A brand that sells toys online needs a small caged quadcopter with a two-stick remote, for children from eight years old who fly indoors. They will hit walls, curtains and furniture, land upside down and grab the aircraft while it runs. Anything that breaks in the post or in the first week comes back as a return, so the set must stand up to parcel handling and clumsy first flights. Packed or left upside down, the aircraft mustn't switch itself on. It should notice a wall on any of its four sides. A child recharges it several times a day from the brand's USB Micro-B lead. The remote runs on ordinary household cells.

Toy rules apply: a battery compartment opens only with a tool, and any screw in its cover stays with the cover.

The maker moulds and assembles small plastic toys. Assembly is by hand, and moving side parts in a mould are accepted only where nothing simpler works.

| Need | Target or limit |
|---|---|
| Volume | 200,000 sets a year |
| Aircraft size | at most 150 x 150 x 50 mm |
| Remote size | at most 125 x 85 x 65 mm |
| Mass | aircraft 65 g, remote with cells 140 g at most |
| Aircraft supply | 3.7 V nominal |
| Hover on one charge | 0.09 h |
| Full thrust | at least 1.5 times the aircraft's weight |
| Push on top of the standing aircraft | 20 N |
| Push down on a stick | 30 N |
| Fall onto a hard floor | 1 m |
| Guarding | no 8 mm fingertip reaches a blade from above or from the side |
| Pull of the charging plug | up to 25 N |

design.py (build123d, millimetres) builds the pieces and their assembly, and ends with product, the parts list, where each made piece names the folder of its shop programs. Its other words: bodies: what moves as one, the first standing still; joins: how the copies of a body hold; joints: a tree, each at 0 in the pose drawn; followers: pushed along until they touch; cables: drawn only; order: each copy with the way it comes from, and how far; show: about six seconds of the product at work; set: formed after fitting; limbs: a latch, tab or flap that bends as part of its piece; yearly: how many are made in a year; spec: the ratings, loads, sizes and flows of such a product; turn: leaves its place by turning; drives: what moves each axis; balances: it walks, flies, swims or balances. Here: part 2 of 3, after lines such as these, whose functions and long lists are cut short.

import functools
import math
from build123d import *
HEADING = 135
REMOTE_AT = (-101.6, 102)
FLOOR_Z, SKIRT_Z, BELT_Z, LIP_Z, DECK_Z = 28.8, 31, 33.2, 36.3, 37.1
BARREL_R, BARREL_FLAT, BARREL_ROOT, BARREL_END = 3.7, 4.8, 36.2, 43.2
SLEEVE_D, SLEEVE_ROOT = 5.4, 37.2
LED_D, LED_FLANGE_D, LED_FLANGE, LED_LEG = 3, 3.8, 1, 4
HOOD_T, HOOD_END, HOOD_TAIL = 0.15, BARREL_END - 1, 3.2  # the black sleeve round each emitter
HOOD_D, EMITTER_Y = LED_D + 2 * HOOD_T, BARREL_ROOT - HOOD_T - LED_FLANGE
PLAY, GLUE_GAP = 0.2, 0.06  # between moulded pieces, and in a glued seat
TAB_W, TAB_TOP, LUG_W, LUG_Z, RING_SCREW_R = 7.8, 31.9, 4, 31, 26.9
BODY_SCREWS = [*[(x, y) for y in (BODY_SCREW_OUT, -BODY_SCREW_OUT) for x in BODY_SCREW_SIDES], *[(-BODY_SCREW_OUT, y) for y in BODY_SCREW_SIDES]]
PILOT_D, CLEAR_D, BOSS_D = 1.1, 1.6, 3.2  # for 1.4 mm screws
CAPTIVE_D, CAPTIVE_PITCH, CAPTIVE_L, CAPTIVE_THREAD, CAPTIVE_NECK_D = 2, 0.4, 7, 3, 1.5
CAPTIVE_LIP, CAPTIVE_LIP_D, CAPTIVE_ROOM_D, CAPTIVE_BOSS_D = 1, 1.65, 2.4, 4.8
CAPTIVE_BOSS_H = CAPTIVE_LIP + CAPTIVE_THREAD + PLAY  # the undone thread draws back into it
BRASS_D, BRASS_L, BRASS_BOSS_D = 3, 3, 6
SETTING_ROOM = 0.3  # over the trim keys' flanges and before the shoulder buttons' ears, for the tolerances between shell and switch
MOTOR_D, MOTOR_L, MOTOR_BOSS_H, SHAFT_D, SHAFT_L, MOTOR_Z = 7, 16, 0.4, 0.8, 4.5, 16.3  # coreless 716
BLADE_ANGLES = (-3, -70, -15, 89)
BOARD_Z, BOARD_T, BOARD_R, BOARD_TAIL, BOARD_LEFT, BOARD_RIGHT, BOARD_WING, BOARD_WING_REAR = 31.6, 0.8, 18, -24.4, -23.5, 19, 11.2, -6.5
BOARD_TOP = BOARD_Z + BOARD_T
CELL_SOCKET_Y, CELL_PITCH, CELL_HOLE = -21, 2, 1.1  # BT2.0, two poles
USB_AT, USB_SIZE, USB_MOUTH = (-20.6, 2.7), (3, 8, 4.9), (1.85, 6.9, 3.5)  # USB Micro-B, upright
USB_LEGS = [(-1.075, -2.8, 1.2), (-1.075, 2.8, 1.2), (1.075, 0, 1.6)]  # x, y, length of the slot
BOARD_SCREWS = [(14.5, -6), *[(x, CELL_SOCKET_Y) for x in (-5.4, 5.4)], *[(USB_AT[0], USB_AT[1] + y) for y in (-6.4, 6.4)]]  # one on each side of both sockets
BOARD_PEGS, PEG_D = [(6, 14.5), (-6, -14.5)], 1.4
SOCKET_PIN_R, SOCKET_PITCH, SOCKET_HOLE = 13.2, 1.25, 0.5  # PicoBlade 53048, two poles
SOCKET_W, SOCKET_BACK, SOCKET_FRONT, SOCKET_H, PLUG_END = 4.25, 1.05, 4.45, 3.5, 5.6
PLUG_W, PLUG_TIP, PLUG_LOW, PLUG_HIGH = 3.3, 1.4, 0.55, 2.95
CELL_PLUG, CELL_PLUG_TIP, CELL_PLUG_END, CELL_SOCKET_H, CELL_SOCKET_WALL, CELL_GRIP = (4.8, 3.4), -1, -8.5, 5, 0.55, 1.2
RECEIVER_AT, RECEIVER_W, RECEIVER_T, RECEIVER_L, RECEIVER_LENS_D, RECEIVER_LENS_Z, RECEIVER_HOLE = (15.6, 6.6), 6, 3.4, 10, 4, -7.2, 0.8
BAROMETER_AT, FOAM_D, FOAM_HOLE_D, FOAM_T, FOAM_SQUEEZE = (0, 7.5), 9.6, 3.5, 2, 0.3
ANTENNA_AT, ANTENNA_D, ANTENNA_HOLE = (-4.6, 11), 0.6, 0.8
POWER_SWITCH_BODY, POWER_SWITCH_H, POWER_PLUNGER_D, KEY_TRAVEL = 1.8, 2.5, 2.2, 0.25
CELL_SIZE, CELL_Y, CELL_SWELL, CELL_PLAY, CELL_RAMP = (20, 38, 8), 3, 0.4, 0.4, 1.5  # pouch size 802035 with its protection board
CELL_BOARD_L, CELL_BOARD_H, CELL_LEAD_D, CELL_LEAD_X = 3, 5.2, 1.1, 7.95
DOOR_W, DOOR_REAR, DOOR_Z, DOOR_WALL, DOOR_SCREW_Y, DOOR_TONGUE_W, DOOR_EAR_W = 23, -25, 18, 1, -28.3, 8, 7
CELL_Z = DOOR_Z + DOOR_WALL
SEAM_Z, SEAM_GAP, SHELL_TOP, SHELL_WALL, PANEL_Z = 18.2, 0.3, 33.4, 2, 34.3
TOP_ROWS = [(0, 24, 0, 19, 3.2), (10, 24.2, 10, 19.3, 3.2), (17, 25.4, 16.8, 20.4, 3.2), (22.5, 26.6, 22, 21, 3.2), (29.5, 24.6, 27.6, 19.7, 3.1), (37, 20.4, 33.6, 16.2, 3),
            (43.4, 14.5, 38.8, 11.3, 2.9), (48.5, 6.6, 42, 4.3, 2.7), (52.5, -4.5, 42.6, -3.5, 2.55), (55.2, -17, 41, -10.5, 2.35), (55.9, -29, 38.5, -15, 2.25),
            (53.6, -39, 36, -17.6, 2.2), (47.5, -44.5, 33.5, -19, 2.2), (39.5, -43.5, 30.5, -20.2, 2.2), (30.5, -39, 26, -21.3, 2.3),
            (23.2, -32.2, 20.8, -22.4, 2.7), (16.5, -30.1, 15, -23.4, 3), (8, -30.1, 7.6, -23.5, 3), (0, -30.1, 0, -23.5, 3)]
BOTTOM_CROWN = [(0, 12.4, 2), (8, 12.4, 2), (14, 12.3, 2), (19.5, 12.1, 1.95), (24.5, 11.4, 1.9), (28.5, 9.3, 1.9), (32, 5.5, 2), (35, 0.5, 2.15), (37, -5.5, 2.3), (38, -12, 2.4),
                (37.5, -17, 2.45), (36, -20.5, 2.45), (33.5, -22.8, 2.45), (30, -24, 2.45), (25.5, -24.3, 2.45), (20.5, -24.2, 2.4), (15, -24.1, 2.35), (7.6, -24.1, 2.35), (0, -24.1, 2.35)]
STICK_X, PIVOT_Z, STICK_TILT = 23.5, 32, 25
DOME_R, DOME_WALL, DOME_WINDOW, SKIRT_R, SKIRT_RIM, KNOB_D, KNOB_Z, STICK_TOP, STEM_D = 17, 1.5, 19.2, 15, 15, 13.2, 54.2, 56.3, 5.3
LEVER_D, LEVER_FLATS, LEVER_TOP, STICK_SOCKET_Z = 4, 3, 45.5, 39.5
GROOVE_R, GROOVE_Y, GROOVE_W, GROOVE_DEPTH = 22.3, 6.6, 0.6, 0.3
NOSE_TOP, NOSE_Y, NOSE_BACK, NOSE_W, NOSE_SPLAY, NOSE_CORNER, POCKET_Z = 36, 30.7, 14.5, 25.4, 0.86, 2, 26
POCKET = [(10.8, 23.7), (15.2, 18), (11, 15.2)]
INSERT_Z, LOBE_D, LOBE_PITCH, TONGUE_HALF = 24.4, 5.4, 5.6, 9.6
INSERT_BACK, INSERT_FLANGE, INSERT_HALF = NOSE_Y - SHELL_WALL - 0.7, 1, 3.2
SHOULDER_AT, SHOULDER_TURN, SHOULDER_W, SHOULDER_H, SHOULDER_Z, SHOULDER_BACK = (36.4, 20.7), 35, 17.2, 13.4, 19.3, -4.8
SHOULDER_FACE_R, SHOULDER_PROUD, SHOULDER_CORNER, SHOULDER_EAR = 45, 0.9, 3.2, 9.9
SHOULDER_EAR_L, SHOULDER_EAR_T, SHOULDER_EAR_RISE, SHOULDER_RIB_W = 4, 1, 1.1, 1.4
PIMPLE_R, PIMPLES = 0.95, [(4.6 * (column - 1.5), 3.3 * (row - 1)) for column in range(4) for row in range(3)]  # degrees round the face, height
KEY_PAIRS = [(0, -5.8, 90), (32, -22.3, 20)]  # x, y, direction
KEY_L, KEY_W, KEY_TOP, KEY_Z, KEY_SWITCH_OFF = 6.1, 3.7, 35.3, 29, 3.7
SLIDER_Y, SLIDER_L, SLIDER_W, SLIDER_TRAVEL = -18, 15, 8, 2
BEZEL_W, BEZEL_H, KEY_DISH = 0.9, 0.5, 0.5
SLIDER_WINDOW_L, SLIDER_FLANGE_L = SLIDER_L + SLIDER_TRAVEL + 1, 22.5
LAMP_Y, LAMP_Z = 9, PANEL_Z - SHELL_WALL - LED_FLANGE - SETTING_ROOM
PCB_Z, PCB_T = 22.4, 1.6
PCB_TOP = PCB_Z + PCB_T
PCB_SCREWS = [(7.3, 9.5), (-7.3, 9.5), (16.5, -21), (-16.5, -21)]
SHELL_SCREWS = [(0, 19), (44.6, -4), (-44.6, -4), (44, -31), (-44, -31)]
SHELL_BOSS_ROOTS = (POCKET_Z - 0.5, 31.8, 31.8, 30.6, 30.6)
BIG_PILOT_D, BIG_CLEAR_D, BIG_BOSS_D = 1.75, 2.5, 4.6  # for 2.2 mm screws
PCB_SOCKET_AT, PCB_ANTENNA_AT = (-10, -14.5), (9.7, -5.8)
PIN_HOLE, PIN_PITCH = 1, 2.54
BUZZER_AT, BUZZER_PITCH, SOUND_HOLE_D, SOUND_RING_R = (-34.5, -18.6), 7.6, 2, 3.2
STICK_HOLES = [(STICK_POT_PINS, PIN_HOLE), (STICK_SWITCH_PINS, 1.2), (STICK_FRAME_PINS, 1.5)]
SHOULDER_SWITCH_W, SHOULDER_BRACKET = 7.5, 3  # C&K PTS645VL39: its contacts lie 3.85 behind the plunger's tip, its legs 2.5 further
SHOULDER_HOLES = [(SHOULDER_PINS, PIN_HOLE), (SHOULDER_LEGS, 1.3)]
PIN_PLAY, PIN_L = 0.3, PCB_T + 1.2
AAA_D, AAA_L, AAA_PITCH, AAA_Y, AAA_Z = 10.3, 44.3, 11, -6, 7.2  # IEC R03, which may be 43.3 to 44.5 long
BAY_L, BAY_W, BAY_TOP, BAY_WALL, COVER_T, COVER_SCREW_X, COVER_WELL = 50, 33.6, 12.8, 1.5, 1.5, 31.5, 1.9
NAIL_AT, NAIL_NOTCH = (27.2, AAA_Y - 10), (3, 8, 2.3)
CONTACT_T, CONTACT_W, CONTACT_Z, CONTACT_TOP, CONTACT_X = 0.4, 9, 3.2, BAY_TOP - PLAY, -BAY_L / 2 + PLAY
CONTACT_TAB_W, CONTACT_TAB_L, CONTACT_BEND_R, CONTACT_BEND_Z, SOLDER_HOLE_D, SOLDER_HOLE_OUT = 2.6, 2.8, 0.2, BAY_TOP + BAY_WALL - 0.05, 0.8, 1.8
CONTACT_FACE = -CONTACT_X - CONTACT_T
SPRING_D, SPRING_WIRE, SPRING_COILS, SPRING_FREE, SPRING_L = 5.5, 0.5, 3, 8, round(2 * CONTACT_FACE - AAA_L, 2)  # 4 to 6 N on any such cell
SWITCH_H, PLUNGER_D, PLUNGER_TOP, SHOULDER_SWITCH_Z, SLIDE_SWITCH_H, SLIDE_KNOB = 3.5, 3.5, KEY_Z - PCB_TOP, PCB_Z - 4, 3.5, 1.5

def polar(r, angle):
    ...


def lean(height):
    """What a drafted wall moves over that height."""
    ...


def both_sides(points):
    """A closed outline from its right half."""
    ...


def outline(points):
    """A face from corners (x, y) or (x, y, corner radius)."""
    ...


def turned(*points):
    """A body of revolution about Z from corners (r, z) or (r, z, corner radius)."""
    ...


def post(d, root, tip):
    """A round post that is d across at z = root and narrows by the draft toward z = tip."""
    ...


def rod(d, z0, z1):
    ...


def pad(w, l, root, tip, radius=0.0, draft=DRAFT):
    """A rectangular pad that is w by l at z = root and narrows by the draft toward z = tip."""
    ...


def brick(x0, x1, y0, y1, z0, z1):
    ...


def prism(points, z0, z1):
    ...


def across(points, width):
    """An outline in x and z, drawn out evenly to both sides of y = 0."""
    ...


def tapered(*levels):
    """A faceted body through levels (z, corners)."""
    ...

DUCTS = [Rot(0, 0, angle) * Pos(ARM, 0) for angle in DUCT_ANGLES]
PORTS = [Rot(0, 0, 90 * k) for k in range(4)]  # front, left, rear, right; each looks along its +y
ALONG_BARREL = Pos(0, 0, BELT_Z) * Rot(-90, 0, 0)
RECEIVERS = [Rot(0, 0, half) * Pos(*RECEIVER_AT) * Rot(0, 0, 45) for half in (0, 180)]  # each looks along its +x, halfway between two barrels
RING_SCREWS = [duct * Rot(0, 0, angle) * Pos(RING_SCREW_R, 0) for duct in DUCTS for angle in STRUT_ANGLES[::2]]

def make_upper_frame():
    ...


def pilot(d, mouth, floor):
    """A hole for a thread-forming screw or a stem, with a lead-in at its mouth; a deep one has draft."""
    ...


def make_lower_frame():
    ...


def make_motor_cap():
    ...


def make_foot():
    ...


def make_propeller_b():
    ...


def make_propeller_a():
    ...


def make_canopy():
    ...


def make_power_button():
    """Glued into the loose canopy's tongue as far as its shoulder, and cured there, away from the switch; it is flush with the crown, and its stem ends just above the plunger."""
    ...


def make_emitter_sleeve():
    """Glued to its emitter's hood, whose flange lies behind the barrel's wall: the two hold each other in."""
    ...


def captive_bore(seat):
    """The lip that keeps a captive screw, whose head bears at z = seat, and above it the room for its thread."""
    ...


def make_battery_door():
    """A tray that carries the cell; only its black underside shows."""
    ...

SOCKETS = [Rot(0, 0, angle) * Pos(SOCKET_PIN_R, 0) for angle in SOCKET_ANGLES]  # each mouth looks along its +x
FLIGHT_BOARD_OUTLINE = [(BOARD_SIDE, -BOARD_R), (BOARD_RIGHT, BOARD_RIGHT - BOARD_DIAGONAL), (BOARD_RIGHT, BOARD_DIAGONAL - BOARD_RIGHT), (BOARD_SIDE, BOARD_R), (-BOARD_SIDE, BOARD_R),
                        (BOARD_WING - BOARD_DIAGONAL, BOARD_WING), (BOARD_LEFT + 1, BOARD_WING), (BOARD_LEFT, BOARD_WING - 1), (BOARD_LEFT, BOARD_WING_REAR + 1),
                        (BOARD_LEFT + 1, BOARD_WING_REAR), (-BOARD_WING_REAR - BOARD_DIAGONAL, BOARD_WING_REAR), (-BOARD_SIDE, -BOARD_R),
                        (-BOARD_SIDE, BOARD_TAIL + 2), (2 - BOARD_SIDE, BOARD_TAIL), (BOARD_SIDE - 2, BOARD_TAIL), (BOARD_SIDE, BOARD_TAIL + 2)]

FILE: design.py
@functools.cache
def make_flight_board():
    """Controller, watchdog, radio, inertial sensor, barometer, switched regulator, charger and motor switches with their shunts."""
    with BuildPart() as board:
        with BuildSketch():
            add(outline(FLIGHT_BOARD_OUTLINE))
            with Locations(*BOARD_SCREWS, *BOARD_PEGS):
                Circle(CLEAR_D / 2, mode=Mode.SUBTRACT)
            with Locations(SOCKETS), GridLocations(0, SOCKET_PITCH, 1, 2):
                Circle(SOCKET_HOLE / 2, mode=Mode.SUBTRACT)
            with Locations((0, CELL_SOCKET_Y)), GridLocations(CELL_PITCH, 0, 2, 1):
                Circle(CELL_HOLE / 2, mode=Mode.SUBTRACT)
            with Locations(ANTENNA_AT):
                Circle(ANTENNA_HOLE / 2, mode=Mode.SUBTRACT)
            with Locations(RECEIVERS), GridLocations(0, PIN_PITCH, 1, 3):
                Circle(RECEIVER_HOLE / 2, mode=Mode.SUBTRACT)
            for x, y, length in USB_LEGS:
                with Locations((USB_AT[0] + x, USB_AT[1] + y)):
                    SlotOverall(length, 0.5, rotation=90, mode=Mode.SUBTRACT)
        extrude(amount=BOARD_T)
    return board.part


@functools.cache
def make_barometer_foam():
    """An open-cell ring between board and floor that keeps draughts and light off the barometer."""
    with BuildPart() as foam:
        with BuildSketch():
            Circle(FOAM_D / 2)
            Circle(FOAM_HOLE_D / 2, mode=Mode.SUBTRACT)
        extrude(amount=FOAM_T)
    return foam.part


# ---------------------------------------------------------------- remote

BOTTOM_ROWS = [(*row[:2], *crown_row) for row, crown_row in zip(TOP_ROWS, BOTTOM_CROWN)]
STICKS = [Pos(-STICK_X, 0), Pos(STICK_X, 0)]
SHOULDERS = [Pos(side * SHOULDER_AT[0], SHOULDER_AT[1]) * Rot(0, 0, -side * SHOULDER_TURN) for side in (-1, 1)]  # each looks along its +y
SHOULDER_AXIS = Pos(0, SHOULDER_PROUD - SHOULDER_FACE_R)
KEY_SLOTS = [Pos(x, y) * Rot(0, 0, angle) for x, y, angle in KEY_PAIRS]
KEYS = [slot * Rot(0, 0, half) for slot in KEY_SLOTS for half in (0, 180)]
AAA_ROWS = [AAA_Y + k * AAA_PITCH for k in (-1, 0, 1)]


def seam_points(inset):
    points = [Vector(*row[:2], SEAM_Z) for row in both_sides(TOP_ROWS)]
    ways = [(after - before).normalized() for before, after in zip(points[-1:] + points[:-1], points[1:] + points[:1])]
    return [point + Vector(way.Y, -way.X) * inset for point, way in zip(points, ways)]


def ring(points):
    return Wire([Edge.make_spline(points, periodic=True, parameters=range(len(points) + 1))])


@functools.cache
def hull(side, wall=0.0):
    """The remote's smooth body above (side 1) or below (side -1) the seam, `wall` under its skin."""
    half, height = (TOP_ROWS, SHELL_TOP - SEAM_Z - wall) if side > 0 else (BOTTOM_ROWS, SEAM_Z - wall)
    rows = [*half, *[(-x, y, -u, v, n) for x, y, u, v, n in half[-2:0:-1]]]
    rings = []
    for k in range(10):
        points = []
        for rim, (_, _, x, y, n) in zip(seam_points(wall), rows):
            c, s = (max(v, 0) for v in polar(1, 10 * k))
            out, up = (v / (c**n + s**n) ** (1 / n) for v in (c, s))
            reach = rim - Vector(x, y, SEAM_Z)
            points.append(Vector(x, y, SEAM_Z + side * height * up) + reach * out * (1 - 0.4 * up / reach.length))
        rings.append(ring(points))
    return Solid.make_loft(rings)


def grip_grooves(side):
    """The fine grooves that set the grips off from the middle."""
    start = math.degrees(math.asin(GROOVE_Y / GROOVE_R))
    with BuildPart() as strip:
        with BuildSketch(Plane.XY.offset(SEAM_Z)):
            inner_x = STICK_X + polar(GROOVE_R, start)[0] - GROOVE_W / 2
            with Locations((inner_x if side > 0 else inner_x - 6, GROOVE_Y)):
                Rectangle(16, GROOVE_W, align=(Align.MIN, Align.CENTER))
            with Locations(Pos(19, -GROOVE_R + 0.6) * Rot(0, 0, -69) * Pos(0 if side > 0 else 3.5, 0)):
                Rectangle(14, GROOVE_W, align=(Align.MIN, Align.CENTER))
            if side > 0:
                with BuildLine():
                    CenterArc((STICK_X, 0), GROOVE_R, start, -start - 101.5)
                trace(line_width=GROOVE_W)
            mirror(about=Plane.YZ)
        extrude(amount=side * 20)
    return strip.part - hull(side, GROOVE_DEPTH)


def nose(side, wall=0.0):
    """The faceted nose between the shoulders."""
    if side > 0:
        levels = [(SEAM_Z, 0), (INSERT_Z, 0.3), (34.6, 1.7), (NOSE_TOP, 2.7)] if not wall else [(SEAM_Z, wall), (INSERT_Z, wall + 0.3), (NOSE_TOP - 1.2 - wall, wall + 1.5)]
    else:
        levels = [(SEAM_Z, wall), (13.6 + wall / 2, wall + 0.5), (6 + wall, 7.5 + wall)]
    plans = []
    for z, inset in levels:
        front, corner = NOSE_Y - inset, NOSE_W / 2 - 0.4 * inset
        if side > 0:
            back = NOSE_BACK + 2.2 * wall - 2 * lean(NOSE_TOP - z)
            arm = [(corner + NOSE_SPLAY * (front - back - 3), back + 3), (15.6 - 1.1 * wall, back)]
        else:
            arm = [(corner + NOSE_SPLAY * 8.8, front - 8.8), (corner + 5.4, front - 11.4)]
        plans.append(outline(both_sides([(corner, front, NOSE_CORNER), *arm])).outer_wire().translate((0, 0, z)))
    return Solid.make_loft(plans, ruled=True)


def pocket(z0, z1, grow):
    """The pocket in the top of the nose, or with `grow` the wall round it."""
    def plan(g):
        (a, b), (c, d), (e, f) = POCKET
        return both_sides([(a + 0.5 * g, b + g), (c + 1.35 * g, d), (e + 0.3 * g, f - g)])
    return tapered((z0, plan(grow - 0.3)), (z1, plan(grow)))


def shoulder_window():
    """The opening for a shoulder button, widest at the seam."""
    w, h, r = SHOULDER_W / 2 + PLAY, SHOULDER_H / 2 + PLAY, SHOULDER_CORNER + PLAY
    shape = outline(both_sides([(w - 0.05, SHOULDER_Z + h, r), (w + 0.1, SEAM_Z), (w - 0.05, SHOULDER_Z - h, r)]))
    return Solid.extrude(Plane.XZ.offset(-3) * shape, (0, -7.6, 0))


def shoulder_rib(side):
    """The rib above (side 1) or below (side -1) a shoulder button, behind which its ear lies."""
    back, edge = SHOULDER_BACK + SHOULDER_EAR_T + SETTING_ROOM, SHOULDER_Z + side * (SHOULDER_H / 2 + PLAY)
    root = edge + side * 5.6
    with BuildPart() as rib:
        add(Rot(0, 0, 90) * across([(back + 0.2, edge), (back, edge + side * 0.3), (back - lean(root - edge), root), (back + 2, root), (back + 2, edge)], 2 * SHOULDER_RIB_W))
        add(pad(SHOULDER_RIB_W, 20, root, edge), mode=Mode.INTERSECT)
    return rib.part


def lobes(grow):
    """The three joined lobes of the front insert."""
    with BuildSketch() as shape:
        wave = [(0, LOBE_D / 2), (LOBE_PITCH / 2, LOBE_D / 2 - 1.2), (LOBE_PITCH, LOBE_D / 2), (LOBE_PITCH + 2, 1.9), (LOBE_PITCH + LOBE_D / 2, 0)]
        top = both_sides([(x + grow * (x > LOBE_PITCH), z + grow * (z > 0)) for x, z in wave][::-1])[:5] + [(-x - grow * (x > LOBE_PITCH), z + grow * (z > 0)) for x, z in wave[1:]]
        with BuildLine():
            Spline(*[(x, INSERT_Z + z) for x, z in top + [(x, -z) for x, z in top[-2:0:-1]]], periodic=True)
        make_face()
    return shape.sketch.face()


def insert_window():
    return Solid.extrude(Plane.XZ.offset(-NOSE_Y - 1) * lobes(0.1), (0, -4.2, 0))


def tongue_notch():
    """The notch in the top shell's nose, for the bottom shell's tongue."""
    return Pos(0, NOSE_Y - 1.1) * pad(2 * TONGUE_HALF + 0.3, 4.4, SEAM_Z, INSERT_Z)


def lip_ring(outer, inner, z0, z1):
    face = Face(ring(seam_points(outer)), [ring(seam_points(inner))])
    return Solid.extrude(face.translate((0, 0, z0 - SEAM_Z)), (0, 0, z1 - z0)) - brick(-19, 19, 15, 35, z0 - 1, z1 + 1)


def dome_room(grow=0.0):
    r = DOME_R - DOME_WALL + grow
    with BuildPart() as room:
        with BuildSketch(Plane.XZ):
            with BuildLine():
                arc = CenterArc((0, PIVOT_Z), r, 3, 87)
                Polyline(arc @ 1, (0, PIVOT_Z - 4), (r + 0.1, PIVOT_Z - 4), arc @ 0)
            make_face()
        revolve(axis=Axis.Z)
    return room.part


def panel_room(grow=0.0):
    """The hollow under the middle panel."""
    return Pos(0, -5.5) * pad(26 + 2 * grow, 37 + 2 * grow, 28, PANEL_Z - SHELL_WALL + grow)


def key_slot():
    return pad(2 * KEY_L + 3 * PLAY + 0.15, KEY_W + 2 * PLAY + 0.15, KEY_Z + 0.5, KEY_TOP)


@functools.cache
def make_remote_top():
    roof = PANEL_Z - SHELL_WALL
    with BuildPart() as shell:
        add(hull(1))
        add(grip_grooves(1), mode=Mode.SUBTRACT)
        # a dished surround for each stick, then the middle panel, the rear plate and the nose
        with Locations(STICKS):
            add(turned((0, SHELL_TOP - 0.9), (17.6, SHELL_TOP - 0.9), (20.6, SHELL_TOP + 0.1), (0, SHELL_TOP + 0.1)), mode=Mode.SUBTRACT)
        add(tapered((30, both_sides([(19, 19), (19, -28.2)])), (PANEL_Z, both_sides([(16.4, 19), (16.4, -24.5)]))))
        add(rear_plate())
        add(nose(1))
        with Locations(KEY_SLOTS[1]):
            add(pad(2 * KEY_L + 3.6, KEY_W + 3.4, 30.5, SHELL_TOP + 0.2, 1.2, 10))
        with Locations((0, SLIDER_Y)):
            add(pad(SLIDER_WINDOW_L + 2 * BEZEL_W + 0.4, SLIDER_W + 2 * PLAY + 2 * BEZEL_W + 0.4, PANEL_Z - 0.1, PANEL_Z + BEZEL_H, 1.8, 20))
        with Locations(STICKS):
            add(turned((0, 31.7), (18.2, 31.7), (17.05, 35.4), (0, 35.4)))
            with Locations((0, 0, PIVOT_Z)):
                add(Solid.make_sphere(DOME_R, angle1=8))
        with Locations((0, LAMP_Y)):
            add(turned((0, roof), (2.9, roof), (2.8, PANEL_Z + 0.8, 0.5), (0, PANEL_Z + 0.8)))
        # hollow
        add(hull(1, SHELL_WALL), mode=Mode.SUBTRACT)
        add(nose(1, SHELL_WALL), mode=Mode.SUBTRACT)
        add(panel_room(), mode=Mode.SUBTRACT)
        add(pocket(POCKET_Z - BAY_WALL, NOSE_TOP - 2.4, BAY_WALL))
        add(pocket(POCKET_Z, NOSE_TOP + 0.2, 0), mode=Mode.SUBTRACT)
        add(tapered((PANEL_Z - 1.2, both_sides([(14.6, 18), (10.6, 15.2)])), (PANEL_Z + 0.1, both_sides([(14.9, 18), (10.6, 13)])),
                    (NOSE_TOP + 0.2, both_sides([(15.1, 18), (11, 12.8)]))), mode=Mode.SUBTRACT)
        with Locations(STICKS):
            add(dome_room(), mode=Mode.SUBTRACT)
            add(pad(DOME_WINDOW, DOME_WINDOW, PIVOT_Z + 5, STICK_TOP, 5, 0), mode=Mode.SUBTRACT)
        add(lip_ring(0.88, 3, SEAM_Z, SEAM_Z + 1.3), mode=Mode.SUBTRACT)
        add(pad(200, 200, 0, SEAM_Z + SEAM_GAP, draft=0), mode=Mode.SUBTRACT)
        # guides and openings for the keys, the slider and the lamp
        with Locations(KEY_SLOTS):
            add(pad(2 * KEY_L + 2.7, KEY_W + 3, roof + 0.3, KEY_Z + 1 + SETTING_ROOM, 1))
            add(key_slot(), mode=Mode.SUBTRACT)
        with Locations(KEY_SLOTS[0]):
            add(pad(2 * KEY_L + 3 * PLAY + 2 * KEY_DISH, KEY_W + 2 * PLAY + 2 * KEY_DISH, PANEL_Z, PANEL_Z - KEY_DISH - 0.1, 0.8, 45), mode=Mode.SUBTRACT)
        with Locations((0, SLIDER_Y)):
            add(pad(SLIDER_WINDOW_L, SLIDER_W + 2 * PLAY, roof - 1, PANEL_Z + 1, 1.2, 0), mode=Mode.SUBTRACT)
        with Locations((0, LAMP_Y)):
            add(rod(LED_D + 0.3, roof - 1, PANEL_Z + 1), mode=Mode.SUBTRACT)
        with Locations(SHOULDERS):
            add(shoulder_window(), mode=Mode.SUBTRACT)
        add([shoulder * shoulder_rib(1) & hull(1, 0.8) for shoulder in SHOULDERS])
        add(tongue_notch(), mode=Mode.SUBTRACT)
        add(insert_window(), mode=Mode.SUBTRACT)
        # two ribs behind the front insert
        with BuildPart(mode=Mode.PRIVATE) as rib:
            back, step = INSERT_BACK - INSERT_FLANGE - 0.05, INSERT_Z + INSERT_HALF + PLAY
            add(Rot(0, 0, 90) * across([(POCKET[0][1] + 0.8, NOSE_TOP - 2.6), (POCKET[0][1] + 0.95, INSERT_Z - 2), (back - 0.3, INSERT_Z - 2), (back, INSERT_Z - 1.5), (back, step),
                                        (INSERT_BACK + 1, step), (INSERT_BACK, NOSE_TOP - 2.6)], 2))
            add(Pos(0, INSERT_BACK) * pad(1.6, 10, NOSE_TOP, SEAM_Z), mode=Mode.INTERSECT)
        with GridLocations(LOBE_PITCH, 0, 2, 1):
            add(rib.part)
        # screw bosses
        for (x, y), root in zip(SHELL_SCREWS, SHELL_BOSS_ROOTS):
            add(Pos(x, y) * post(BIG_BOSS_D + 0.3, root, SEAM_Z) & hull(1, 0.8))
            add(Pos(x, y) * pilot(BIG_PILOT_D, SEAM_Z, root - 0.6 if root < POCKET_Z else root - 1.6), mode=Mode.SUBTRACT)
        with Locations(PCB_SCREWS):
            add(post(BIG_BOSS_D + 0.2, roof + 0.1, PCB_TOP))
            add(pilot(BIG_PILOT_D, PCB_TOP, roof - 1), mode=Mode.SUBTRACT)
    return shell.part


def rear_plate():
    """The raised plate on the rear wall, between the grips."""
    with BuildPart() as plate:
        extrude(Plane.XZ.offset(27) * outline(both_sides([(15.2, SEAM_Z), (14.8, 28.2, 3)])), amount=4, dir=(0, -1, 0))
        add(tapered((SEAM_Z, both_sides([(20, 0), (20, -30.6)])), (27.2, both_sides([(20, 0), (20, -30)])), (28.4, both_sides([(20, 0), (20, -29)]))), mode=Mode.INTERSECT)
    return plate.part


def cover_outline(grow):
    """The cell cover in plan, with the ear for its screw."""
    x, y = BAY_L / 2 + BAY_WALL + grow, BAY_W / 2 + 1 + grow
    half = [(-x, y, 1), (x, y, 1), (x, 4 + grow), (COVER_SCREW_X + 3.8 + grow, 4 + grow, 3)]
    return outline([(p[0], AAA_Y + p[1], *p[2:]) for p in half] + [(p[0], AAA_Y - p[1], *p[2:]) for p in half[::-1]])


def cover_slot():
    """The slot for the cover's tongue, formed from inside the shell."""
    edge = -BAY_L / 2 - BAY_WALL
    return Pos(0, AAA_Y) * across([(edge - 3.2, COVER_T - PLAY), (edge + 2, COVER_T - PLAY), (edge + 2, COVER_T + 1.6), (edge - 0.15, COVER_T + 1.6), (edge - 0.15, 6), (edge - 3.2, 6)], 8.4)


CONTACT_PLACES = [Pos(0, AAA_ROWS[0]), Pos(0, AAA_ROWS[2]) * Rot(0, 0, 180)]
CONTACT_PLACES += [Pos(0, AAA_Y + AAA_PITCH / 2), Pos(0, AAA_Y - AAA_PITCH / 2) * Rot(0, 0, 180)]  # two ends, then two bridges


@functools.cache
def make_remote_bottom():
    """The underside, with its bay for three AAA cells."""
    with BuildPart() as shell:
        add(hull(-1))
        add(grip_grooves(-1), mode=Mode.SUBTRACT)
        add(nose(-1))
        add(hull(-1, SHELL_WALL), mode=Mode.SUBTRACT)
        add(nose(-1, SHELL_WALL), mode=Mode.SUBTRACT)
        add(lip_ring(1.06, 1.96, SEAM_Z, SEAM_Z + 1.1))
        # the tongue that rises under the front insert
        add(tapered((SEAM_Z, both_sides([(TONGUE_HALF, NOSE_Y), (TONGUE_HALF, NOSE_Y - SHELL_WALL)])),
                    (INSERT_Z - 0.05, both_sides([(TONGUE_HALF - 0.1, NOSE_Y - 0.3), (TONGUE_HALF - 0.1, NOSE_Y - SHELL_WALL + 0.1)]))))
        add(insert_window(), mode=Mode.SUBTRACT)
        with Locations(SHOULDERS):
            add(shoulder_window(), mode=Mode.SUBTRACT)
        add([shoulder * shoulder_rib(-1) & hull(-1, 0.8) for shoulder in SHOULDERS])
        # cell bay, cover seat, the boss for the screw's insert, and a notch that lets a nail under the cover
        with Locations((0, AAA_Y)):
            add(pad(BAY_L + 2 * BAY_WALL, BAY_W + 2 * BAY_WALL, 1.2, BAY_TOP + BAY_WALL, 1.5))
        extrude(Pos(0, 0, 1.2) * cover_outline(1.3), amount=COVER_T + 0.3)
        with Locations(NAIL_AT):
            add(Pos(0.7, 0) * pad(NAIL_NOTCH[0] + BAY_WALL, NAIL_NOTCH[1] + 2 * BAY_WALL, 1.2, NAIL_NOTCH[2] + BAY_WALL, 1))
            add(pad(*NAIL_NOTCH[:2], 0, NAIL_NOTCH[2], 0.6), mode=Mode.SUBTRACT)
        with Locations((COVER_SCREW_X, AAA_Y)):
            well, seat, floor = COVER_WELL + 1.4, COVER_WELL + CAPTIVE_BOSS_H, COVER_WELL + CAPTIVE_BOSS_H + BRASS_L + 1
            add(turned((0, COVER_T), (5.2, COVER_T), (5.1, well + 1.4), (3.9, well + 1.4), (3.85, seat + 1.3), (BRASS_BOSS_D / 2, seat + 1.3), (BRASS_BOSS_D / 2 - 0.1, floor + 1.2), (0, floor + 1.2)))
            add([post(7.5, 1, well), post(CAPTIVE_BOSS_D + 0.6, well, seat), pilot(BRASS_D, seat, floor)], mode=Mode.SUBTRACT)
        with Locations((0, AAA_Y)):
            add(pad(BAY_L, BAY_W, 0, BAY_TOP), mode=Mode.SUBTRACT)
        extrude(cover_outline(0.15), amount=COVER_T, mode=Mode.SUBTRACT)
        add(cover_slot(), mode=Mode.SUBTRACT)
        # cradles for the cells, ribs that guide the contacts down the end walls, and slots for their tabs
        with BuildPart(mode=Mode.PRIVATE) as cradle:
            with Locations((0, AAA_Y)):
                add(pad(1.2, BAY_W + 1, BAY_TOP + 0.5, AAA_Z + 2))
            with Locations([Pos(0, y, AAA_Z) * Rot(0, 90, 0) for y in AAA_ROWS]):
                Cylinder(AAA_D / 2 + 0.15, 4, mode=Mode.SUBTRACT)
        with GridLocations(BAY_L / 2, 0, 2, 1):
            add(cradle.part)
        for k, width in ((-1.45, 3), (-0.5, 4), (0.5, 4), (1.45, 3)):
            with Locations((0, AAA_Y + k * AAA_PITCH)), GridLocations(BAY_L - 3.8, 0, 2, 1):
                add(pad(1.1, width, BAY_TOP + 0.5, AAA_Z + 4))
        with Locations([Pos(0, AAA_Y) * Rot(0, 0, half) * Pos(-BAY_L / 2 + 0.2, k * AAA_PITCH) for half in (0, 180) for k in (-1.5, -0.5, 1.5)]):
            add(pad(1.8, AAA_PITCH - CONTACT_W - PLAY, BAY_TOP + 0.5, AAA_Z - 3.2))
        with Locations(CONTACT_PLACES):
            add(brick(CONTACT_X, CONTACT_X + 1, -CONTACT_TAB_W / 2 - PLAY, CONTACT_TAB_W / 2 + PLAY, BAY_TOP - 0.5, BAY_TOP + 2), mode=Mode.SUBTRACT)
        # sound holes under the buzzer
        with Locations(BUZZER_AT), Locations((0, 0), *[polar(SOUND_RING_R, 60 * k) for k in range(6)]):
            add(rod(SOUND_HOLE_D, -1, 2 * SHELL_WALL), mode=Mode.SUBTRACT)
        # screw wells
        within = hull(-1, 0.8) + nose(-1, 0.8)
        for x, y in SHELL_SCREWS:
            add(Pos(x, y) * post(7.4, 0, SEAM_Z) & within)
        with Locations(SHELL_SCREWS):
            add(screw_well(), mode=Mode.SUBTRACT)
            add(rod(BIG_CLEAR_D, 0, SEAM_Z), mode=Mode.SUBTRACT)
    return shell.part


def screw_well(grow=0.0):
    return post(5 + 2 * grow, -1, SEAM_Z - SHELL_WALL + grow)


@functools.cache
def make_cell_cover():
    """Closes the cell bay."""
    with BuildPart() as cover:
        extrude(cover_outline(0), amount=COVER_T)
        edge = -BAY_L / 2 - BAY_WALL
        with Locations((0, AAA_Y)):
            add(across([(edge - 1.6, COVER_T), (edge - 1.6, COVER_T + 0.9), (edge, COVER_T + 1.2), (edge + 1.1, COVER_T + 1.2), (edge + 1.1, COVER_T)], 8))
        with Locations((COVER_SCREW_X, AAA_Y)):
            add(post(7, COVER_T, COVER_WELL + 1.2))
            add(post(CAPTIVE_BOSS_D, COVER_WELL + 1.2, COVER_WELL + CAPTIVE_BOSS_H))
            add([post(4.7, 0, COVER_WELL), captive_bore(COVER_WELL)], mode=Mode.SUBTRACT)
    return cover.part


def lever_section(grow):
    """The stick module's lever: 4 mm with two flats."""
    with BuildSketch() as shape:
        Circle(LEVER_D / 2 + grow)
        Rectangle(2 * LEVER_D, LEVER_FLATS + 2 * grow, mode=Mode.INTERSECT)
    return shape.sketch

@functools.cache
def make_stick_cap():
    inner, stem, knob = SKIRT_R - 1.1, STEM_D / 2, KNOB_D / 2
    with BuildPart() as cap:
        with BuildSketch(Plane.XZ):
            with BuildLine():
                skirt = CenterArc((0, PIVOT_Z), SKIRT_R, SKIRT_RIM, 63)
                under = CenterArc((0, PIVOT_Z), inner, math.degrees(math.asin(polar(SKIRT_R, SKIRT_RIM)[1] / inner)), 60)
                neck = Polyline(skirt @ 1, (stem + 0.25, PIVOT_Z + SKIRT_R + 0.1), (stem, PIVOT_Z + SKIRT_R + 0.3), (stem, KNOB_Z - 3.6))
                head = Spline(neck @ 1, (stem + 1.1, KNOB_Z - 2.5), (knob - 1, KNOB_Z - 1.6), (knob, KNOB_Z), (knob - 0.6, STICK_TOP - 0.6), (knob - 1.9, STICK_TOP),
                              tangents=[(0.1, 1), (-1, 0.1)])
                dish = TangentArc((0, STICK_TOP - 0.75), head @ 1, tangent=(1, 0))
                Polyline(dish @ 0, (0, STICK_SOCKET_Z), (3.15, STICK_SOCKET_Z), under @ 1)
                Line(under @ 0, skirt @ 0)
            make_face()
        revolve(axis=Axis.Z)
        # socket for the lever, cored on up the stem
        extrude(Pos(0, 0, STICK_SOCKET_Z) * lever_section(-0.025), amount=LEVER_TOP - STICK_SOCKET_Z, mode=Mode.SUBTRACT)
        add(turned((0, STICK_SOCKET_Z), (LEVER_D / 2 + 0.3, STICK_SOCKET_Z), (1.2, STICK_SOCKET_Z + 1.1), (0, STICK_SOCKET_Z + 1.1)), mode=Mode.SUBTRACT)
        add(post(2.6, LEVER_TOP - 1, KNOB_Z - 0.4), mode=Mode.SUBTRACT)
    return cap.part


def shoulder_cup(inset, under_face):
    """The shoulder button's drafted body, `inset` within its sides and `under_face` behind its curved face."""
    with BuildPart() as body:
        with Locations(Pos(0, 0, SHOULDER_Z) * Rot(-90, 0, 0)):
            add(pad(SHOULDER_W - 2 * inset, SHOULDER_H - 2 * inset, SHOULDER_BACK, SHOULDER_PROUD + 1, SHOULDER_CORNER - inset))
        add(SHOULDER_AXIS * Rot(0, 0, -90) * rod(2 * (SHOULDER_FACE_R - under_face), 0, 2 * SHOULDER_Z), mode=Mode.INTERSECT)
    return body.part


@functools.cache
def make_shoulder_button():
    with BuildPart() as button:
        add(shoulder_cup(0, 0))
        fillet(button.faces().sort_by(Axis.Y)[-1].edges(), 0.7)
        with Locations([SHOULDER_AXIS * Rot(0, 0, turn) * Pos(0, SHOULDER_FACE_R - 0.5, SHOULDER_Z + z) for turn, z in PIMPLES]):
            Sphere(PIMPLE_R, rotation=(0, 0, -90))
        # hollow back, stem and four ears; those above and below keep it from rocking
        add(shoulder_cup(1.2, 1.6), mode=Mode.SUBTRACT)
        with Locations(Pos(0, 0, SHOULDER_SWITCH_Z) * Rot(-90, 0, 0)):
            add(post(2.2, 0.3, SHOULDER_BACK))
        with GridLocations(2 * (SHOULDER_EAR - 1), 0, 2, 1):
            add(brick(-1, 1, SHOULDER_BACK, SHOULDER_BACK + SHOULDER_EAR_T, SEAM_Z - SHOULDER_EAR_L / 2, SEAM_Z + SHOULDER_EAR_L / 2))
        with Locations([(0, 0, SHOULDER_Z + side * SHOULDER_H / 2) for side in (-1, 1)]):
            add(brick(-SHOULDER_EAR_L / 2, SHOULDER_EAR_L / 2, SHOULDER_BACK, SHOULDER_BACK + SHOULDER_EAR_T, -SHOULDER_EAR_RISE, SHOULDER_EAR_RISE))
    return button.part


@functools.cache
def make_front_insert():
    with BuildPart() as insert:
        extrude(Plane.XZ.offset(-INSERT_BACK) * lobes(0), amount=2.9, dir=(0, 1, 0))
        add(brick(-TONGUE_HALF, TONGUE_HALF, INSERT_BACK - INSERT_FLANGE, INSERT_BACK, INSERT_Z - INSERT_HALF, INSERT_Z + INSERT_HALF))  # flange
        with Locations([Pos(k * LOBE_PITCH, 0, INSERT_Z) * Rot(-90, 0, 0) for k in (-1, 0, 1)]):
            add(post(2.8, INSERT_BACK - INSERT_FLANGE, INSERT_BACK + 1.7), mode=Mode.SUBTRACT)  # cores
    return insert.part


@functools.cache
def make_trim_key():
    """Half of a two-way key; its inner end is bevelled to the dividing line."""
    start, end = PLAY / 2, PLAY / 2 + KEY_L
    with BuildPart() as key:
        with Locations((start + KEY_L / 2, 0)):
            add(pad(KEY_L, KEY_W, KEY_Z, KEY_TOP, 0.5))
        chamfer(key.faces().sort_by(Axis.Z)[-1].edges(), 0.3)
        add(brick(start, end + 0.9, -KEY_W / 2 - 0.9, KEY_W / 2 + 0.9, KEY_Z, KEY_Z + 1))  # flange
        with Locations((start + KEY_L / 2, 0)):
            add(pad(KEY_L - 2.2, KEY_W - 2.2, KEY_Z, KEY_TOP - 1.4), mode=Mode.SUBTRACT)  # core
            add(prism([(1.2, 0), (-0.8, 1), (-0.8, -1)], KEY_TOP, KEY_TOP + 0.2))
    return key.part


@functools.cache
def make_power_slider():
    flange = PANEL_Z - SHELL_WALL - 0.1
    with BuildPart() as slider:
        add(pad(SLIDER_L, SLIDER_W, flange - 1, PANEL_Z + 1.2, 1))
        chamfer(slider.faces().sort_by(Axis.Z)[-1].edges(), 0.4)
        add(across([(-3.6, PANEL_Z), (-3.5, PANEL_Z + 1.2), (-2.5, PANEL_Z + 2.3, 1.2), (2.5, PANEL_Z + 2.3, 1.2), (3.5, PANEL_Z + 1.2), (3.6, PANEL_Z)], SLIDER_W - 0.2))
        # flange, hollow and the fork over the switch's knob
        add(pad(SLIDER_FLANGE_L, SLIDER_W + 1.2, flange - 1, flange, 1, 0))
        add(pad(SLIDER_L - 2.6, SLIDER_W - 2.6, flange - 1, PANEL_Z - 0.2), mode=Mode.SUBTRACT)
        add(pad(3.9, SLIDER_W - 2, PANEL_Z + 0.3, PCB_TOP + SLIDE_SWITCH_H + SETTING_ROOM))
        add(pad(SLIDE_KNOB + 0.3, 3.6, PCB_TOP + SLIDE_SWITCH_H, PANEL_Z + 0.5), mode=Mode.SUBTRACT)
    return slider.part


def contact_outline(cells, tab_top):
    """A contact for one cell, or for two that it bridges, with its tab standing up to that height."""
    half = (CONTACT_W + (cells - 1) * AAA_PITCH) / 2
    return both_sides([(half, CONTACT_Z, 0.5), (half, CONTACT_TOP, 0.5), (CONTACT_TAB_W / 2, CONTACT_TOP, 0.2), (CONTACT_TAB_W / 2, tab_top)])


def contact(cells):
    """A plate standing on x = 0, whose tab is folded over the bay's wall after fitting; an end contact's tab takes a lead."""
    inner, outer = CONTACT_BEND_R, CONTACT_BEND_R + CONTACT_T
    with BuildPart() as plate:
        extrude(Plane.YZ * outline(contact_outline(cells, CONTACT_BEND_Z)), amount=CONTACT_T, dir=(1, 0, 0))
        with BuildSketch(Plane.XZ):
            with BuildLine():
                inside, outside = (CenterArc((-inner, CONTACT_BEND_Z), r, 0, 90) for r in (inner, outer))
                Polyline(inside @ 1, (-CONTACT_TAB_L, CONTACT_BEND_Z + inner), (-CONTACT_TAB_L, CONTACT_BEND_Z + outer), outside @ 1)
                Line(inside @ 0, outside @ 0)
            make_face()
        extrude(amount=CONTACT_TAB_W / 2, both=True)
        if cells == 1:
            with Locations((-SOLDER_HOLE_OUT, 0)):
                add(rod(SOLDER_HOLE_D, CONTACT_BEND_Z, CONTACT_BEND_Z + outer), mode=Mode.SUBTRACT)
    return plate.part


@functools.cache
def make_end_contact():
    return contact(1)


@functools.cache
def make_bridge_contact():
    return contact(2)


@functools.cache
def make_cell_spring():
    """Soldered to the contact at each cell's minus end."""
    with BuildPart() as spring:
        with BuildSketch():
            Circle(SPRING_D / 2)
            Circle(SPRING_D / 2 - SPRING_WIRE, mode=Mode.SUBTRACT)
        extrude(amount=SPRING_L)
    return spring.part


def remote_board_outline():
    edge = [(SHOULDERS[1] * Pos(x, SHOULDER_BACK - 1.1)).position for x in (-5.5, 5.5)]
    return both_sides([(19, 13), (22, 19), *[(round(p.X, 1), round(p.Y, 1)) for p in edge], (41, 7), (41, -27), (27, -30), (22, -26)])


@functools.cache
def make_remote_board():
    """Controller, radio, regulator and buzzer."""
    with BuildPart() as board:
        with BuildSketch():
            add(outline(remote_board_outline()))
            with Locations(PCB_SCREWS):
                Circle(BIG_CLEAR_D / 2, mode=Mode.SUBTRACT)
            with Locations(PCB_SOCKET_AT), GridLocations(SOCKET_PITCH, 0, 2, 1):
                Circle(SOCKET_HOLE / 2, mode=Mode.SUBTRACT)
            for places, holes in ((STICKS, STICK_HOLES), (SHOULDERS, SHOULDER_HOLES)):
                for pins, d in holes:
                    with Locations(places), Locations(pins):
                        Circle(d / 2, mode=Mode.SUBTRACT)
            for y, pins in ((SLIDER_Y, 3), (LAMP_Y, 2)):
                with Locations((0, y)), GridLocations(PIN_PITCH, 0, pins, 1):
                    Circle(PIN_HOLE / 2, mode=Mode.SUBTRACT)
            with Locations(BUZZER_AT), GridLocations(0, BUZZER_PITCH, 1, 2):
                Circle(PIN_HOLE / 2, mode=Mode.SUBTRACT)
            with Locations(PCB_ANTENNA_AT):
                Circle(ANTENNA_HOLE / 2, mode=Mode.SUBTRACT)
        extrude(amount=PCB_T)
    return board.part


# ---------------------------------------------------------------- bought parts


def tapping_screw(d, length, head_d, head_h):
    with BuildPart() as screw:
        add(turned((0, -length), (0.1 * d, -length), (d / 2, 0.8 * d - length), (d / 2, 0), (head_d / 2, 0), (head_d / 2, 0.58 * head_h), (0.34 * head_d, head_h), (0, head_h)))
        with Locations((0, 0, head_h)), PolarLocations(0, 2, angular_range=180):
            Box(0.5 * head_d, 0.12 * head_d, head_h, mode=Mode.SUBTRACT)
    return screw.part


def make_small_screw():
    return tapping_screw(1.4, 4, 2.7, 1.16)


def make_board_screw():
    return tapping_screw(2.2, 6.5, 4.2, 1.83)


def make_shell_screw():
    return tapping_screw(2.2, 8, 4.2, 1.83)


def make_captive_screw():
    """An M2 pan head screw with a neck under its head."""
    r, neck, shoulder = CAPTIVE_D / 2, CAPTIVE_NECK_D / 2, CAPTIVE_THREAD - CAPTIVE_L
    with BuildPart() as screw:
        add(turned((0, -CAPTIVE_L), (neck, -CAPTIVE_L), (r, 0.25 - CAPTIVE_L), (r, shoulder), (neck, shoulder), (neck, 0), (2, 0), (2, 0.7), (1.2, 1.6), (0, 1.6)))
        with Locations((0, 0, 1.6)), PolarLocations(0, 2, angular_range=180):
            Box(2, 0.5, 1.6, mode=Mode.SUBTRACT)
    return screw.part


def make_brass_insert():
    with BuildPart() as insert:
        add(rod(BRASS_D, -BRASS_L, 0))
        add(rod(CAPTIVE_D, -BRASS_L, 0), mode=Mode.SUBTRACT)
    return insert.part


def make_motor():
    with BuildPart() as can:
        add(turned((0, 0), (MOTOR_D / 2, 0), (MOTOR_D / 2, MOTOR_L, 0.3), (1.2, MOTOR_L), (1.2, MOTOR_L + MOTOR_BOSS_H), (0, MOTOR_L + MOTOR_BOSS_H)))
        add(rod(SHAFT_D + 0.04, 2, MOTOR_L + 1), mode=Mode.SUBTRACT)
    return can.part


def make_motor_shaft():
    with BuildPart() as shaft:
        add(rod(SHAFT_D, 2, MOTOR_L + MOTOR_BOSS_H + SHAFT_L))
    return shaft.part


def led():
    return turned((0, 0), (LED_FLANGE_D / 2, 0), (LED_FLANGE_D / 2, LED_FLANGE), (LED_D / 2, LED_FLANGE), (LED_D / 2, 5.2, 1.45), (0, 5.2))


def make_emitter():
    with BuildPart() as emitter:
        add(led())
        with GridLocations(PIN_PITCH, 0, 2, 1):
            add(brick(-0.25, 0.25, -0.25, 0.25, -LED_LEG, 0))
    return emitter.part


def make_emitter_hood():
    """Shrunk over the emitter and shut behind it, so that light leaves only through the barrel's mouth."""
    def skin(t, mouth):
        r, flange = LED_D / 2 + t, LED_FLANGE_D / 2 + t
        return turned((0, -HOOD_TAIL - t), (r + 0.1, -HOOD_TAIL - t), (r + 0.1, -1), (flange, -t), (flange, LED_FLANGE + t), (r, LED_FLANGE + t), (r, mouth), (0, mouth))
    with BuildPart() as hood:
        add(skin(HOOD_T, HOOD_END - EMITTER_Y))
        add([skin(0, BARREL_END - EMITTER_Y), make_emitter()], mode=Mode.SUBTRACT)
    return hood.part


def make_lamp():
    """A lamp on a spacer that lifts it through the panel."""
    with BuildPart() as lamp:
        add(rod(LED_FLANGE_D, PCB_TOP, LAMP_Z))
        with Locations((0, 0, LAMP_Z)):
            add(led())
    return lamp.part


def plug_body(grow=0.0):
    return brick(PLUG_TIP, PLUG_END, -PLUG_W / 2 - grow, PLUG_W / 2 + grow, PLUG_LOW, PLUG_HIGH)


def make_lead_socket():
    """Stands on z = 0 with its pins at x = 0 and its mouth toward +x."""
    with BuildPart() as socket:
        add(brick(-SOCKET_BACK, SOCKET_FRONT, -SOCKET_W / 2, SOCKET_W / 2, 0, SOCKET_H))
        add(plug_body(), mode=Mode.SUBTRACT)
        add(brick(PLUG_TIP, SOCKET_FRONT, -0.55, 0.55, PLUG_HIGH, SOCKET_H), mode=Mode.SUBTRACT)  # keyway
        with GridLocations(0, SOCKET_PITCH, 1, 2):
            add(rod(SOCKET_HOLE - 0.1, -1.9, 0))
    return socket.part


def make_lead_plug():
    with BuildPart() as plug:
        add(plug_body(0.02))  # friction lock
        add(brick(PLUG_TIP, PLUG_END, -0.5, 0.5, PLUG_HIGH, SOCKET_H - 0.1))  # key
        add(brick(PLUG_END - 0.6, PLUG_END, -SOCKET_W / 2, SOCKET_W / 2, PLUG_LOW, PLUG_HIGH))
    return plug.part


def make_cell_socket():
    w, l = (size / 2 + CELL_SOCKET_WALL for size in CELL_PLUG)
    with BuildPart() as socket:
        add(brick(-w, w, -l, l, -CELL_SOCKET_H, 0))
        add(pad(*CELL_PLUG, CELL_PLUG_END, CELL_PLUG_TIP, draft=0), mode=Mode.SUBTRACT)
        add(brick(-0.8, 0.8, -l, 0, -CELL_SOCKET_H, CELL_PLUG_TIP), mode=Mode.SUBTRACT)  # keyway
        with GridLocations(CELL_PITCH, 0, 2, 1):
            add(rod(CELL_HOLE - 0.1, 0, BOARD_T + 0.45))
    return socket.part


def make_cell_plug():
    w, l = (size / 2 for size in CELL_PLUG)
    with BuildPart() as plug:
        add(brick(-w - 0.02, w + 0.02, -l, l, CELL_PLUG_END, CELL_PLUG_TIP))  # friction lock
        add(brick(-0.75, 0.75, -l - 0.5, 0, CELL_PLUG_END, CELL_PLUG_TIP))  # key
        add(brick(-w - CELL_SOCKET_WALL, w + CELL_SOCKET_WALL, -l - 0.5, l + 0.5, CELL_PLUG_END, -CELL_SOCKET_H))
        add(brick(-w - CELL_GRIP, w + CELL_GRIP, -l - 0.5, l + 0.5, CELL_PLUG_END, CELL_PLUG_END + 1))  # finger grip
    return plug.part


def make_flight_cell():
    """The pouch, with its protection board taped on at the front end."""
    (w, length, h), end = CELL_SIZE, CELL_SIZE[1] / 2
    with BuildPart() as cell:
        Box(w, length, h, align=(Align.CENTER, Align.CENTER, Align.MIN))
        fillet(cell.edges().filter_by(Axis.Y), 1.5)
        side = [(-end, 0), (end, 0), (end, CELL_BOARD_H), (end - CELL_BOARD_L, CELL_BOARD_H), (end - CELL_BOARD_L, h, h - CELL_BOARD_H - 0.1), (-end, h)]
        add(Rot(0, 0, 90) * across(side, w), mode=Mode.INTERSECT)
    return cell.part


def make_infrared_receiver():
    """Hangs from z = 0 on a spacer, in a steel shield that leaves only its lens open, toward +x."""
    r, face = RECEIVER_LENS_D / 2, RECEIVER_T / 2
    with BuildPart() as receiver:
        add(brick(-face, face, -RECEIVER_W / 2, RECEIVER_W / 2, -RECEIVER_L, 0))
        with Locations(Pos(face, 0, RECEIVER_LENS_Z) * Rot(0, 90, 0)):
            add(turned((0, 0), (r, 0), (r, r, r - 0.1), (0, r)))
        with GridLocations(0, PIN_PITCH, 1, 3):
            add(rod(RECEIVER_HOLE - PIN_PLAY, 0, BOARD_T + 0.6))
    return receiver.part


def make_charging_socket():
    """Hangs from z = 0 with its mouth downward."""
    with BuildPart() as socket:
        add(pad(*USB_SIZE[:2], -USB_SIZE[2], 0, 0.6, 0))
        add(pad(*USB_MOUTH[:2], -USB_SIZE[2], USB_MOUTH[2] - USB_SIZE[2], 0.5, 0), mode=Mode.SUBTRACT)
        add(brick(-0.6, 0, -2.5, 2.5, 0.8 - USB_SIZE[2], 0))  # contact tongue
        for x, y, length in USB_LEGS:
            add(brick(x - 0.15, x + 0.15, y - length / 2 + 0.2, y + length / 2 - 0.2, 0, BOARD_T + 0.2))
    return socket.part


def antenna(board_t, rise, run):
    """A quarter-wave wire that stands in a hole of the board and is bent over along +x."""
    with BuildPart() as wire:
        with BuildLine() as path:
            FilletPolyline((0, 0, -board_t - 0.4), (0, 0, rise), (run, 0, rise), radius=2)
        with BuildSketch(Plane.XY.offset(-board_t - 0.4)):
            Circle(ANTENNA_D / 2)
        sweep(path=path.line)
    return wire.part


def make_flight_antenna():
    return antenna(BOARD_T, 5.5, 25)


def make_remote_antenna():
    return antenna(PCB_T, 3, 27)


def switch_body(w, l, h, plunger_d):
    """A tactile switch without its plunger, which sinks by KEY_TRAVEL."""
    with BuildPart() as body:
        Box(w, l, h, align=(Align.CENTER, Align.CENTER, Align.MIN))
        add(rod(plunger_d + 0.08, h - 1 - KEY_TRAVEL, h), mode=Mode.SUBTRACT)
    return body.part


def plunger(d, body_h, top):
    with BuildPart() as body:
        add(rod(d, body_h - 1, top))
    return body.part


def make_power_switch():
    return switch_body(4.2, 3.2, POWER_SWITCH_BODY, POWER_PLUNGER_D)


def make_power_switch_plunger():
    return plunger(POWER_PLUNGER_D, POWER_SWITCH_BODY, POWER_SWITCH_H)


def make_key_switch():
    return switch_body(6, 6, SWITCH_H, PLUNGER_D)


def make_key_switch_plunger():
    return plunger(PLUNGER_D, SWITCH_H, PLUNGER_TOP)


def make_shoulder_switch():
    """A side-push switch in a bracket, whose foot lies against the underside of the board."""
    foot, half, tip = PCB_Z - SHOULDER_SWITCH_Z, SHOULDER_SWITCH_W / 2, PLUNGER_TOP - SHOULDER_BACK
    with BuildPart() as body:
        add(switch_body(SHOULDER_SWITCH_W, 7, SWITCH_H, PLUNGER_D))
        add(brick(-half, half, -foot, -3, 0, SWITCH_H))
        with GridLocations(SHOULDER_SWITCH_W - 0.4, 0, 2, 1):
            add(brick(-0.2, 0.2, -foot, 0, -SHOULDER_BRACKET, 0))
        for pins, d in SHOULDER_HOLES:
            with Locations([Pos(x, -foot, y + tip) * Rot(90, 0, 0) for x, y in pins]):
                add(rod(d - PIN_PLAY, 0, PIN_L))
    return body.part


def make_shoulder_switch_plunger():
    return plunger(PLUNGER_D, SWITCH_H, PLUNGER_TOP)


def make_slide_switch():
    with BuildPart() as body:
        Box(8.6, 4, SLIDE_SWITCH_H, align=(Align.CENTER, Align.CENTER, Align.MIN))
        half = (SLIDE_KNOB + SLIDER_TRAVEL) / 2
        add(brick(-half, half, -SLIDE_KNOB / 2 - 0.04, SLIDE_KNOB / 2 + 0.04, 1.5, SLIDE_SWITCH_H), mode=Mode.SUBTRACT)
    return body.part


def make_slide_switch_knob():
    with BuildPart() as knob:
        add(brick(-SLIDE_KNOB / 2, SLIDE_KNOB / 2, -SLIDE_KNOB / 2, SLIDE_KNOB / 2, 1.5, SLIDE_SWITCH_H + 4))
    return knob.part


def make_stick_module():
    """A 16 mm thumb stick: two potentiometers, centring springs and a push switch."""
    mouth = LEVER_D / 2 / polar(1, STICK_TILT)[0]
    with BuildPart() as module:
        add(brick(-8, 8, -8, 8, PCB_TOP, PIVOT_Z + 4.5))
        add(brick(8, 11, -4.7, 4.7, PCB_TOP, PIVOT_Z + 3.5))
        add(brick(-4.7, 4.7, -11, -8, PCB_TOP, PIVOT_Z + 3.5))
        add(brick(-12.5, -8, -3.5, 3.5, PCB_TOP, PIVOT_Z - 2.5))
        for pins, d in STICK_HOLES:
            with Locations(pins):
                add(rod(d - PIN_PLAY, PCB_TOP - PIN_L, PCB_TOP))
        with Locations((0, 0, PIVOT_Z)):
            Sphere(4.04, mode=Mode.SUBTRACT)
            add(turned((0, 0), (mouth, 0), (mouth + 5 * math.tan(math.radians(STICK_TILT)), 5), (0, 5)), mode=Mode.SUBTRACT)
    return module.part


def make_stick_lever():
    with BuildPart() as lever:
        with Locations((0, 0, PIVOT_Z)):
            Sphere(4)
        add(rod(LEVER_D, PIVOT_Z, STICK_SOCKET_Z - 0.5))
        extrude(Pos(0, 0, STICK_SOCKET_Z - 0.5) * lever_section(0), amount=LEVER_TOP - STICK_SOCKET_Z + 0.5)
    return lever.part


def make_remote_cell():
    r = AAA_D / 2
    with BuildPart() as cell:
        add(turned((0, 0), (r - 0.4, 0), (r, 0.5), (r, AAA_L - 1.7), (r - 0.4, AAA_L - 1.2), (1.85, AAA_L - 1.2), (1.85, AAA_L), (0, AAA_L)))
    return cell.part


# ---------------------------------------------------------------- assembly

AIRCRAFT = Rot(0, 0, HEADING)
REMOTE = Pos(*REMOTE_AT) * Rot(0, 0, HEADING)
FLIP = Rot(180, 0, 0)
ROTORS = ["front right", "front left", "rear left", "rear right"]
HANDS = ["B", "A", "B", "A"]  # A turns clockwise, seen from above
ROTOR_PLACES = [Pos((AIRCRAFT * duct).position) * Rot(0, 0, angle) for duct, angle in zip(DUCTS, BLADE_ANGLES)]
MOTOR_PLACES = [AIRCRAFT * duct * Pos(0, 0, MOTOR_Z) for duct in DUCTS]
PCB_SOCKET = REMOTE * Pos(*PCB_SOCKET_AT, PCB_Z) * Rot(0, 0, 90) * FLIP
SOCKET_PLACES = [AIRCRAFT * Pos(0, 0, BOARD_TOP) * socket for socket in SOCKETS] + [PCB_SOCKET]
SMALL_SCREWS = ([Pos(x, y, BOARD_TOP) for x, y in BOARD_SCREWS] + [place * Pos(0, 0, LUG_Z) * FLIP for place in RING_SCREWS]
                + [Pos(x, y, FLOOR_Z) * FLIP for x, y in BODY_SCREWS])
CAPTIVE_SCREWS = [AIRCRAFT * Pos(0, DOOR_SCREW_Y, FLOOR_Z - CAPTIVE_BOSS_H) * FLIP, REMOTE * Pos(COVER_SCREW_X, AAA_Y, COVER_WELL) * FLIP]
EMITTER_PLACES = [AIRCRAFT * port * ALONG_BARREL * Pos(0, 0, EMITTER_Y) for port in PORTS]
KEY_SWITCHES = [REMOTE * key * Pos(KEY_SWITCH_OFF, 0, PCB_TOP) for key in KEYS]
SHOULDER_SWITCHES = [REMOTE * shoulder * Pos(0, SHOULDER_BACK - PLUNGER_TOP, SHOULDER_SWITCH_Z) * Rot(-90, 0, 0) for shoulder in SHOULDERS]
SLIDER_OFF = REMOTE * Pos(-SLIDER_TRAVEL / 2, SLIDER_Y)
SPRING_PLACES = [REMOTE * Pos(0, y, AAA_Z) * Rot(0, 90 * way, 0) * Pos(0, 0, -CONTACT_FACE) for y, way in zip(AAA_ROWS, (1, -1, 1))]

if __name__ == "__main__":
    motor, shaft, screw, board_screw = make_motor(), make_motor_shaft(), make_small_screw(), make_board_screw()
    assembly = Compound(children=[
        AIRCRAFT * make_lower_frame(),  # Lower frame-1
        AIRCRAFT * make_upper_frame(),  # Upper frame-1
        AIRCRAFT * make_canopy(),  # Canopy-1
        AIRCRAFT * make_power_button(),  # Power button-1
        *[place * motor for place in MOTOR_PLACES[1::2]],  # Motor A
        *[place * shaft for place in MOTOR_PLACES[1::2]],  # Motor shaft A
        *[place * motor for place in MOTOR_PLACES[::2]],  # Motor B
        *[place * shaft for place in MOTOR_PLACES[::2]],  # Motor shaft B
        *[place * make_propeller_a() for place in ROTOR_PLACES[1::2]],  # Propeller A
        *[place * make_propeller_b() for place in ROTOR_PLACES[::2]],  # Propeller B
        *[AIRCRAFT * duct * make_motor_cap() for duct in DUCTS],  # Motor cap
        *[AIRCRAFT * duct * make_foot() for duct in DUCTS],  # Foot
        *[AIRCRAFT * port * ALONG_BARREL * Pos(0, 0, SLEEVE_ROOT) * make_emitter_sleeve() for port in PORTS],  # Emitter sleeve
        *[place * make_emitter() for place in EMITTER_PLACES],  # Emitter
        *[place * make_emitter_hood() for place in EMITTER_PLACES],  # Emitter hood
        AIRCRAFT * Pos(0, 0, BOARD_Z) * make_flight_board(),  # Flight board-1
        *[place * make_lead_socket() for place in SOCKET_PLACES],  # Lead socket
        *[place * make_lead_plug() for place in SOCKET_PLACES],  # Lead plug
        AIRCRAFT * Pos(0, 0, BOARD_TOP) * make_power_switch(),  # Power switch-1
        AIRCRAFT * Pos(0, 0, BOARD_TOP) * make_power_switch_plunger(),  # Power switch plunger-1
        AIRCRAFT * Pos(*ANTENNA_AT, BOARD_TOP) * Rot(0, 0, -100) * make_flight_antenna(),  # Flight antenna-1
        *[AIRCRAFT * place * Pos(0, 0, BOARD_Z) * make_infrared_receiver() for place in RECEIVERS],  # Infrared receiver
        AIRCRAFT * Pos(*USB_AT, BOARD_Z) * make_charging_socket(),  # Charging socket-1
        AIRCRAFT * Pos(*BAROMETER_AT, BOARD_Z - FOAM_T) * make_barometer_foam(),  # Barometer foam-1
        AIRCRAFT * Pos(0, CELL_SOCKET_Y, BOARD_Z) * make_cell_socket(),  # Cell socket-1
        AIRCRAFT * Pos(0, CELL_SOCKET_Y, BOARD_Z) * make_cell_plug(),  # Cell plug-1
        AIRCRAFT * Pos(0, CELL_Y, CELL_Z) * make_flight_cell(),  # Flight cell-1
        AIRCRAFT * make_battery_door(),  # Battery door-1
